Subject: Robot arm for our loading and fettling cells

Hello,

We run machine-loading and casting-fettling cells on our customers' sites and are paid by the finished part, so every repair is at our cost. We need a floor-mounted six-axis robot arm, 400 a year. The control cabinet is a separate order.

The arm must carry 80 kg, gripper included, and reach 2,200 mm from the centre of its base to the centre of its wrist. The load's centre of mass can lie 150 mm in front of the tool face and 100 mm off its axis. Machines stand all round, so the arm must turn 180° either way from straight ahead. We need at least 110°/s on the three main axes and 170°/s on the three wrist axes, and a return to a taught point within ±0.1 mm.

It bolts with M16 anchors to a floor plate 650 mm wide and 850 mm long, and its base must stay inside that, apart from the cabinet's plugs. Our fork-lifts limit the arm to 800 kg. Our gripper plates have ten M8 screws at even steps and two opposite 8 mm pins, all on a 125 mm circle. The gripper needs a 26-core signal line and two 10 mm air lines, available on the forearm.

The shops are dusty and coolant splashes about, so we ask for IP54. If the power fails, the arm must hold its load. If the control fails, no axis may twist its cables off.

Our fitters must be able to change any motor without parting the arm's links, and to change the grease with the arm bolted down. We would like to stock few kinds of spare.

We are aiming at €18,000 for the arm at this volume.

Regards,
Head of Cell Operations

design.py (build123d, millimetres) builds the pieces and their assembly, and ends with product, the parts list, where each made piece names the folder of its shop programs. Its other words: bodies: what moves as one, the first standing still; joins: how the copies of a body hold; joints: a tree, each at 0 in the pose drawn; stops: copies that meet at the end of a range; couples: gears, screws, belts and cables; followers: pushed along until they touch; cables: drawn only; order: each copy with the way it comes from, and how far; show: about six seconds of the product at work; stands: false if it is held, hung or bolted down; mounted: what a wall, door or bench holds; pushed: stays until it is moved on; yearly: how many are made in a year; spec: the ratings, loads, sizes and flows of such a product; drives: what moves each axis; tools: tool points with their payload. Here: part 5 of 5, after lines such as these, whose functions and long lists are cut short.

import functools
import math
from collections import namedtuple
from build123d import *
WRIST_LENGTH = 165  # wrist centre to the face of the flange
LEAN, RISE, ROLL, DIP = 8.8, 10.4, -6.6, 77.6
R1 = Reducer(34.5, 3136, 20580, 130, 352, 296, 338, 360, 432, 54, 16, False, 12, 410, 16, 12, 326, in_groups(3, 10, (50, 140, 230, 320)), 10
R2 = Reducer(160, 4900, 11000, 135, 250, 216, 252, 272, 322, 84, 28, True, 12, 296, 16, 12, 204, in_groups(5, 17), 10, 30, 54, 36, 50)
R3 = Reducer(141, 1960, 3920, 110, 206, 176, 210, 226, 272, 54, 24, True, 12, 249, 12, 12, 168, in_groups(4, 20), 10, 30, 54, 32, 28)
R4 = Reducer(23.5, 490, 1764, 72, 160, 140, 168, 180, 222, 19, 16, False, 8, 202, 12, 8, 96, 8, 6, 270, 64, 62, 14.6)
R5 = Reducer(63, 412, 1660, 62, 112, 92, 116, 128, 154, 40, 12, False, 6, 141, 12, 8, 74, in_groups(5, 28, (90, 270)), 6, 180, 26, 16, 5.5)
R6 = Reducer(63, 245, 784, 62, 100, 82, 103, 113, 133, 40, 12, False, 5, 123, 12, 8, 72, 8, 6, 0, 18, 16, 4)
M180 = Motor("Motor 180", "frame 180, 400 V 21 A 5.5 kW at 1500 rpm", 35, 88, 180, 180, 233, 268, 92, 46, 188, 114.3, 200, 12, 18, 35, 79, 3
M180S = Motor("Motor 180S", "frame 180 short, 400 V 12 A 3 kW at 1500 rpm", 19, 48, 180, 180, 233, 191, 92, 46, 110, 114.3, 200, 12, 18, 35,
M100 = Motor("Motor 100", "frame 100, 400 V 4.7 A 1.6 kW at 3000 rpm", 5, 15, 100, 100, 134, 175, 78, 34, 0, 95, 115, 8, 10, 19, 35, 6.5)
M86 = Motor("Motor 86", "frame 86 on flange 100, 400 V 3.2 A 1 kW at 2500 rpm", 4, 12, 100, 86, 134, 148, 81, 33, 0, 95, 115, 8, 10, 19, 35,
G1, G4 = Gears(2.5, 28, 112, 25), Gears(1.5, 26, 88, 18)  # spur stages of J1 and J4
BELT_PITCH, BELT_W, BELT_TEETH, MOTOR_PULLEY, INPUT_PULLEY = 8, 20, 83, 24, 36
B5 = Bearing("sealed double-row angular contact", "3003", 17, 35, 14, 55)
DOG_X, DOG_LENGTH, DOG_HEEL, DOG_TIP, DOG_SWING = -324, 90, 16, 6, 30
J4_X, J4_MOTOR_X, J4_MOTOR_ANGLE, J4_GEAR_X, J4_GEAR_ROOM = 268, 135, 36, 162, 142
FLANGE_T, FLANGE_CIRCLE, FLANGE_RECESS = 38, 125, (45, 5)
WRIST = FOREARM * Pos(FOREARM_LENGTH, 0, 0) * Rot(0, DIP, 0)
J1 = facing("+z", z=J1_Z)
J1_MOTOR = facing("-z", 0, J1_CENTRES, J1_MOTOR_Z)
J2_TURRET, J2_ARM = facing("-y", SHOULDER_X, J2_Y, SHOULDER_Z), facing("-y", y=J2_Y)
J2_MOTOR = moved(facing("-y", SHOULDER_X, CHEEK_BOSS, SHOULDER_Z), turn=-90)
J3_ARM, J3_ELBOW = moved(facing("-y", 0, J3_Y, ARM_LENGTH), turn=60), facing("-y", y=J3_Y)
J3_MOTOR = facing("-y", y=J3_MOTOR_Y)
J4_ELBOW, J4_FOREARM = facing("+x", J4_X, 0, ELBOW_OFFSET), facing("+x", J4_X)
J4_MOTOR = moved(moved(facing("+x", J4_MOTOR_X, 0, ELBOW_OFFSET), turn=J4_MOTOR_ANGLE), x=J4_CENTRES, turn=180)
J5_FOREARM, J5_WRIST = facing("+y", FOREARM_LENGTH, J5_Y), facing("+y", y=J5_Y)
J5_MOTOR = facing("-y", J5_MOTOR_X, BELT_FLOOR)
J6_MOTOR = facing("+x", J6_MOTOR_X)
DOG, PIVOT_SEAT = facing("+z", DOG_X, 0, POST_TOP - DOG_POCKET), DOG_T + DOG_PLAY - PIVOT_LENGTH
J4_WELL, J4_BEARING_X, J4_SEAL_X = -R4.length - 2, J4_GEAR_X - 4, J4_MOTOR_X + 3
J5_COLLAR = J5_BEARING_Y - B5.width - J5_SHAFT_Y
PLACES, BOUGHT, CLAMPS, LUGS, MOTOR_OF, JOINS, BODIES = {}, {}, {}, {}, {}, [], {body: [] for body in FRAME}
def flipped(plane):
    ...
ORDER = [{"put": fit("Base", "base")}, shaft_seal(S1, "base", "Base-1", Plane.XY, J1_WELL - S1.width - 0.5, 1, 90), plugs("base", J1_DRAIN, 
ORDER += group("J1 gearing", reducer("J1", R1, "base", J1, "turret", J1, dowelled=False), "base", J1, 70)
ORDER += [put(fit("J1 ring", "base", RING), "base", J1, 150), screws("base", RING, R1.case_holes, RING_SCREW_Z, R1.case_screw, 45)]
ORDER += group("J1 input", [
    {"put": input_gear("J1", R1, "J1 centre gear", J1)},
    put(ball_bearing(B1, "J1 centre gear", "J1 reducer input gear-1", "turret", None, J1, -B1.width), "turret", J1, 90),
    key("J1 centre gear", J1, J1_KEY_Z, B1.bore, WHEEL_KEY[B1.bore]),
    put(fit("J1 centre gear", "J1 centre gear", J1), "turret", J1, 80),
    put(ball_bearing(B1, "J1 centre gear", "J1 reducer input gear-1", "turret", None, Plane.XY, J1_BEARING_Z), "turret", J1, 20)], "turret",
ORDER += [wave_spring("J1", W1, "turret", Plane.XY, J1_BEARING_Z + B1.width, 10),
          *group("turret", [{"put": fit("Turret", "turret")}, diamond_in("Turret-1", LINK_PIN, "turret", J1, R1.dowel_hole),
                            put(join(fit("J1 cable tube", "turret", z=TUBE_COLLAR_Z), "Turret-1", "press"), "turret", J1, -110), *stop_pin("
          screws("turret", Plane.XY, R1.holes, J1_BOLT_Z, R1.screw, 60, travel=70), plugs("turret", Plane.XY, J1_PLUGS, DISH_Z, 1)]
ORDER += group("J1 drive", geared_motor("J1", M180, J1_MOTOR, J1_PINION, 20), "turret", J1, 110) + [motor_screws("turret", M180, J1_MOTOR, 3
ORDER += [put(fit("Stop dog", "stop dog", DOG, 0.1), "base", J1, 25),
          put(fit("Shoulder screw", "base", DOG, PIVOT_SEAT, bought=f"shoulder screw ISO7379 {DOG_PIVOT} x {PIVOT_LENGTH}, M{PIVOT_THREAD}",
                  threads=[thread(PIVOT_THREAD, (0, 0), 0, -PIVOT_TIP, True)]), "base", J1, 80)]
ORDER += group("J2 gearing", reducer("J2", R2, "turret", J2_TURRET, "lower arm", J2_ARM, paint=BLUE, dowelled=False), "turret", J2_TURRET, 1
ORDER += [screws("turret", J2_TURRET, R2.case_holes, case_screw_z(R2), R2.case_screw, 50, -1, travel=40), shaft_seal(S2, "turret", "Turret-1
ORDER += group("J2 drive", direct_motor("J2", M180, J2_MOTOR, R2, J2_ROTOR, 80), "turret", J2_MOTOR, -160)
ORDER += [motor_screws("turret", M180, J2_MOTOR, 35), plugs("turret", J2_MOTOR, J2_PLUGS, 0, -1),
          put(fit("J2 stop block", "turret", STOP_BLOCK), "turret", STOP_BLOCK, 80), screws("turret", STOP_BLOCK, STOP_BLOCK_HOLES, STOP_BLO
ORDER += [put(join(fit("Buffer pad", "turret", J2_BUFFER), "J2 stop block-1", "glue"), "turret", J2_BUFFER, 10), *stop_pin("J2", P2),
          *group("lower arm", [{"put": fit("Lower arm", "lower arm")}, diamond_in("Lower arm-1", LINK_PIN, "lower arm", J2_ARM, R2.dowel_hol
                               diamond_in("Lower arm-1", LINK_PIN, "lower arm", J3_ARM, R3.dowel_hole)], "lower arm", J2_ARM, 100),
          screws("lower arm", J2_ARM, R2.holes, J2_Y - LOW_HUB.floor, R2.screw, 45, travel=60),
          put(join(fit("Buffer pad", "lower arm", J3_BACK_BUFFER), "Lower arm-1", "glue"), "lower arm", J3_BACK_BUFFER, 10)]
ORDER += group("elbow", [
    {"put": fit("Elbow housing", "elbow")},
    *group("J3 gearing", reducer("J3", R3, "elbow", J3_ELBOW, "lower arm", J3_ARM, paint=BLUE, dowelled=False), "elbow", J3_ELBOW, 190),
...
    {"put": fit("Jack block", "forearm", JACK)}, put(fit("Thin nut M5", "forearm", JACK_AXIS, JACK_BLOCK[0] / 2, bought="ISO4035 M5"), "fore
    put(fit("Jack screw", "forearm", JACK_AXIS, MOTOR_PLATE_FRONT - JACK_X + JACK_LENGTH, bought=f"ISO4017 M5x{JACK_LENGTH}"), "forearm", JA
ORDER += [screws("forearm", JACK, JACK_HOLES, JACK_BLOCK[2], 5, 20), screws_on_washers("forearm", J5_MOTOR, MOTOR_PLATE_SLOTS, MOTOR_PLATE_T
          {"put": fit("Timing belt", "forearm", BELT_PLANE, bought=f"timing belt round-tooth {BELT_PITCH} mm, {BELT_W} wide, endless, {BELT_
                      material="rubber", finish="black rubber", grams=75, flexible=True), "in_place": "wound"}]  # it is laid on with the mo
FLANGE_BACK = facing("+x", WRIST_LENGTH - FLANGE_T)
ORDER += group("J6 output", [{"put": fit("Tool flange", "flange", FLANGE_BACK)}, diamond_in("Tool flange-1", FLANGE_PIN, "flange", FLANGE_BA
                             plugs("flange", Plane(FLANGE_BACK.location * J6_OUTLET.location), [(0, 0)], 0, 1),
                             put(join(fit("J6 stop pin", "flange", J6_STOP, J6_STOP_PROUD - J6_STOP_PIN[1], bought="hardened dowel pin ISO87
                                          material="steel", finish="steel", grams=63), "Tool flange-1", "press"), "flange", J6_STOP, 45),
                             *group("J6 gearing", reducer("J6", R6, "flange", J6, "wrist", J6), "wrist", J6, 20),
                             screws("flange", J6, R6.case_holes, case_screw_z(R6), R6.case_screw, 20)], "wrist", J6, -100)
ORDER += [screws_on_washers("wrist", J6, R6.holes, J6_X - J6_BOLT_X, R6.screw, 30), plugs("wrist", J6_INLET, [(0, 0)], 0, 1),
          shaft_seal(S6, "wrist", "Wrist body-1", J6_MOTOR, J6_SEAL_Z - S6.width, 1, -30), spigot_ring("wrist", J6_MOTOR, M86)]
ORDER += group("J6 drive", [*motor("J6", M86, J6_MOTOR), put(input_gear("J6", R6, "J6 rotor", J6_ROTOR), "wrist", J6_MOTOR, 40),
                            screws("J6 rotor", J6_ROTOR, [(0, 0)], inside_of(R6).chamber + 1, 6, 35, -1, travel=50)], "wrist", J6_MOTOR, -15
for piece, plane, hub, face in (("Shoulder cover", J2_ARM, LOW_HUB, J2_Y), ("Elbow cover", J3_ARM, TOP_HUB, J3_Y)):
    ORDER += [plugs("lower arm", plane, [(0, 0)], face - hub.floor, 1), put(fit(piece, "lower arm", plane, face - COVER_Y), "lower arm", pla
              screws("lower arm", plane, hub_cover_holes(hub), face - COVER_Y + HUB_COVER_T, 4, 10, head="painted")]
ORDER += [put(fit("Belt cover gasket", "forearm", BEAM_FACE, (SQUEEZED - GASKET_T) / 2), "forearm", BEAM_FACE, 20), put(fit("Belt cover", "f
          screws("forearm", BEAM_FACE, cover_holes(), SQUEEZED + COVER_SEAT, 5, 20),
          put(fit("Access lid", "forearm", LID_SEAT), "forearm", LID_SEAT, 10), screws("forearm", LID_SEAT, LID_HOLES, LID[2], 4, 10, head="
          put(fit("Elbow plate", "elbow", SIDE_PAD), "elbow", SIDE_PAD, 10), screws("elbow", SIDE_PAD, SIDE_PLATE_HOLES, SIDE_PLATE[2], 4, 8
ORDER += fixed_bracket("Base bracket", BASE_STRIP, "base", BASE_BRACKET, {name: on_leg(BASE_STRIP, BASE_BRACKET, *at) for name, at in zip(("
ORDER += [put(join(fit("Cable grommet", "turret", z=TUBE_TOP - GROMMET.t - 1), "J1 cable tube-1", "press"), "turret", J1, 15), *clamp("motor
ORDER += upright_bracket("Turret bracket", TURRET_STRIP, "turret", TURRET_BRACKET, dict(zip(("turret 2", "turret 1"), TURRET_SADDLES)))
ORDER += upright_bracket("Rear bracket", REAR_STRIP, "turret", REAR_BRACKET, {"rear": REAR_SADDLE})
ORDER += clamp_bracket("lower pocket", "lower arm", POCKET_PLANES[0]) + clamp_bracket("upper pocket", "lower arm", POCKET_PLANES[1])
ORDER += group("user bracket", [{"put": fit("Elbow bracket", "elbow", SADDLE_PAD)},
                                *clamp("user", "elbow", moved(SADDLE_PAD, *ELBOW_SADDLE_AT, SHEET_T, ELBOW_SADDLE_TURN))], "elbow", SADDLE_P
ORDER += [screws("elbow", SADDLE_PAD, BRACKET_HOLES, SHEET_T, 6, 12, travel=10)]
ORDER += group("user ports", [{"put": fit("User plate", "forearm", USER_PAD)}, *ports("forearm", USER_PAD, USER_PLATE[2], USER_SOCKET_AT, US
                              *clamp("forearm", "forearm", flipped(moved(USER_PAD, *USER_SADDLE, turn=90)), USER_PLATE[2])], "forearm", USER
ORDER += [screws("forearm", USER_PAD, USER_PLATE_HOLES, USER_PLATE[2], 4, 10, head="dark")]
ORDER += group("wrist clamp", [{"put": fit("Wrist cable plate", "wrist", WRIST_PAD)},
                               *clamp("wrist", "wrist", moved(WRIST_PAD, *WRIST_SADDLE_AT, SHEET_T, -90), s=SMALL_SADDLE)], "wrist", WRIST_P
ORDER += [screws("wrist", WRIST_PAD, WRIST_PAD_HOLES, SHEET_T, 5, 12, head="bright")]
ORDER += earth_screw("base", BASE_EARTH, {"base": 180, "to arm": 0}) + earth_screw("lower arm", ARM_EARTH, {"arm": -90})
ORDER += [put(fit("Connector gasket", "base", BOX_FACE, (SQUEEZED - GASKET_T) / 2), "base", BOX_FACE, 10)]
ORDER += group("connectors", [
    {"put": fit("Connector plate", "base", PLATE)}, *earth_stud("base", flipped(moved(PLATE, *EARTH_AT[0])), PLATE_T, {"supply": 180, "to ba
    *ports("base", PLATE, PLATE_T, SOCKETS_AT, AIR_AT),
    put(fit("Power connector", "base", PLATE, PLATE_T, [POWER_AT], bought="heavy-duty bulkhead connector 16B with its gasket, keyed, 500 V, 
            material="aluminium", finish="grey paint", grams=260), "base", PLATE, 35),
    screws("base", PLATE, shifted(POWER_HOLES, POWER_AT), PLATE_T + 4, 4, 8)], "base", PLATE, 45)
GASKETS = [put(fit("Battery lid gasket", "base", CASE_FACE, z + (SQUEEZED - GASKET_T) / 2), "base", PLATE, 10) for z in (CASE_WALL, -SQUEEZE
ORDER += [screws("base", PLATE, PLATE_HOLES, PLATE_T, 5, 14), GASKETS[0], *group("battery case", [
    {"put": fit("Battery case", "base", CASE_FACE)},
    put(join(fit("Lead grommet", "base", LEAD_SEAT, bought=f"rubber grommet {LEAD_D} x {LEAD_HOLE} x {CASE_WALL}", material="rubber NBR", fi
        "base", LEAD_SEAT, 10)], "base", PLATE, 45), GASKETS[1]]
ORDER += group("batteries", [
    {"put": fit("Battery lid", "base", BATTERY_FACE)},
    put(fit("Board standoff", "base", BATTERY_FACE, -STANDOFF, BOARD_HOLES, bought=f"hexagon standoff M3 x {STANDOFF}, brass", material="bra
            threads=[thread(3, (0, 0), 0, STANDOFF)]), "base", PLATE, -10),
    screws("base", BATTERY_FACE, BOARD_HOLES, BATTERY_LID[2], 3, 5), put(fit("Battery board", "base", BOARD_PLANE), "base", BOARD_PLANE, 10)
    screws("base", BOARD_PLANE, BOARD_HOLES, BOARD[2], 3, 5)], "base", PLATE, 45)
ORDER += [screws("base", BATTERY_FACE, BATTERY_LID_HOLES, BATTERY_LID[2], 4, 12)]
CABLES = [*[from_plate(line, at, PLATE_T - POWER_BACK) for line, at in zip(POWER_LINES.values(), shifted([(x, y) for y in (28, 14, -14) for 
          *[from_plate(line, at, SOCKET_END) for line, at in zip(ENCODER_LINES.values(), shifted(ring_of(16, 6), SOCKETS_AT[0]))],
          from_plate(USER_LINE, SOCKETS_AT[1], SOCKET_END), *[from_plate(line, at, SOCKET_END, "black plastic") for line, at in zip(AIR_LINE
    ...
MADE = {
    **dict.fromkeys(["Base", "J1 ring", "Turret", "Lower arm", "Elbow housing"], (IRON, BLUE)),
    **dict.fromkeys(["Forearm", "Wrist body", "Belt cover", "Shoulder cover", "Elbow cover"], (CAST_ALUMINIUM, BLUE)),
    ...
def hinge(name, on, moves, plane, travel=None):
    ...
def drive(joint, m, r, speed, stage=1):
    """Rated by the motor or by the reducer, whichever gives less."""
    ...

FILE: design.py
def through_reducer(joint, follows, ratio, output="crankshaft"):
    return {"follows": follows, "drive": joint, "ratio": ratio, "between": [f"{joint} reducer input gear-1", f"{joint} reducer {output}-1"], "unit": True}


product = {
    "name": "Six-axis industrial robot arm, 80 kg, 2200 mm",
    "yearly": 400,
    "pieces": {**{name: {"folder": name.lower().replace(" ", "_"), "material": material, "finish": finish} for name, (material, finish) in MADE.items()}, **BOUGHT},
    "bodies": BODIES,
    "joins": JOINS,
    "joints": [
        hinge("J1", "base", "turret", J1, [-180, 180]),
        hinge("J2", "turret", "lower arm", flipped(J2_TURRET), [LEAN - 75, LEAN + 160]),
        hinge("J3", "lower arm", "elbow", J3_ARM, [LEAN - RISE - 80, LEAN - RISE + 165]),
        hinge("J4", "elbow", "forearm", J4_ELBOW, [-170 - ROLL, 170 - ROLL]),
        hinge("J5", "forearm", "wrist", J5_FOREARM, [-125 - DIP, 125 - DIP]),
        hinge("J6", "wrist", "flange", FLANGE_BACK, [-160, 160]),
        hinge("J1 centre gear", "turret", "J1 centre gear", J1),
        hinge("J1 rotor", "turret", "J1 rotor", flipped(J1_MOTOR)),
        hinge("J2 rotor", "turret", "J2 rotor", flipped(J2_MOTOR)),
        hinge("J3 rotor", "elbow", "J3 rotor", J3_MOTOR),
        hinge("J4 centre gear", "elbow", "J4 centre gear", J4_ELBOW.offset(J4_BEARING_X - J4_X)),
        hinge("J4 rotor", "elbow", "J4 rotor", J4_MOTOR),
        hinge("J5 input", "forearm", "J5 input", J5_SHAFT_PLANE.offset(J5_COLLAR + B5.width)),
        hinge("J5 rotor", "forearm", "J5 rotor", flipped(J5_MOTOR)),
        hinge("J6 rotor", "wrist", "J6 rotor", J6_MOTOR),
        hinge("stop dog", "base", "stop dog", DOG, [-DOG_SWING, DOG_SWING])],
    # The six axes stop at the controller's limits; each has a mechanical stop at both ends, at most three degrees beyond them
    "stops": [{"joint": "stop dog", "at": side * DOG_SWING, "between": ["Stop dog-1", "Base-1"]} for side in (1, -1)],
    "followers": [{"joint": "stop dog", "between": ["Stop dog-1", "Stop sleeve-1"], "pushed": True}],
    "couples": [
        through_reducer("J1", "J1 centre gear", R1.ratio),
        {"follows": "J1 rotor", "drive": "J1 centre gear", "ratio": -G1.wheel / G1.pinion, "between": ["J1 pinion-1", "J1 centre gear-1"]},
        through_reducer("J2", "J2 rotor", R2.ratio),
        through_reducer("J3", "J3 rotor", -R3.ratio),
        through_reducer("J4", "J4 centre gear", R4.ratio),
        {"follows": "J4 rotor", "drive": "J4 centre gear", "ratio": -G4.wheel / G4.pinion, "between": ["J4 pinion-1", "J4 centre gear-1"]},
        through_reducer("J5", "J5 input", R5.ratio),
        {"follows": "J5 rotor", "drive": "J5 input", "between": ["Motor pulley-1", "Input pulley-1"], "belt": "Timing belt-1"},
        through_reducer("J6", "J6 rotor", -R6.ratio, "case")],
    "drives": [
        drive("J1", M180, R1, 130, G1.wheel / G1.pinion), drive("J2", M180, R2, 112), drive("J3", M180S, R3, 124),
        drive("J4", M100, R4, 224, G4.wheel / G4.pinion), drive("J5", M100, R5, 190, INPUT_PULLEY / MOTOR_PULLEY), drive("J6", M86, R6, 285)],
    "tools": [{"on": "Tool flange-1", "at": list((WRIST * Pos(WRIST_LENGTH, 0, 0)).position), "payload_kg": 80}],
    # Supply, all from the cabinet through the connector plate:
    #   motor rail: six servo amplifiers on 3 x 400 V, through the two contactors that the stop buttons of cabinet and pendant open
    #   brake rail: 24 V 5 A, one output for each brake, dead when the contactors open, so that the springs hold the arm
    #   encoder rail: 5 V 1.5 A from the amplifiers; the battery board gives 3.6 V 0.5 mA while the cabinet is off
    # Each motor has one power cable (three phases, earth, brake pair) from its amplifier, and one encoder cable (supply, data, battery):
    #   J1, J2: 21 A, 52 A peak, 4 mm2; J3: 12 A, 30 A peak, 2.5 mm2; J4, J5: 4.7 A, 14 A peak, 1 mm2; J6: 3.2 A, 10 A peak, 0.75 mm2
    #   The windings give 1.7 N m/A at most, so that the back EMF at 3000 rpm stays under 310 V
    # Earth: the motors' earth cores bond their links; the stud on the connector plate bonds the base and the lower arm, which carry no motor.
    # The user's 26 cores and two air lines of 10 mm end at the plate on the forearm.
    "cables": CABLES,
    "order": ORDER,  # the harness and the grease go in between these steps
    "show": [
        {"move": {"J1": -50, "J2": 35, "J3": -5, "J4": -ROLL, "J5": -18}, "seconds": 1.2},
        {"move": {"J2": 52, "J3": 2, "J5": -28}, "seconds": 0.7},
        {"move": {"J2": 15, "J3": 12, "J5": 18}, "seconds": 0.8},
        {"move": {"J1": 60, "J4": 95, "J5": -25, "J6": 150}, "seconds": 1.4},
        {"move": {"J2": 45, "J3": -20, "J4": -ROLL, "J5": -42, "J6": -150}, "seconds": 1.4},
        {"move": {"J1": 0, "J2": 0, "J3": 0, "J4": 0, "J5": 0, "J6": 0}, "seconds": 1.2}],
    "stands": False,
    "mounted": ["Base-1"],  # the floor plate that it is bolted to closes the base from below, and is left out
    "spec": {"grams": 713000, "ip": 54, "mates": [["Tool flange-1", f"PCD {FLANGE_CIRCLE}"]]},
}
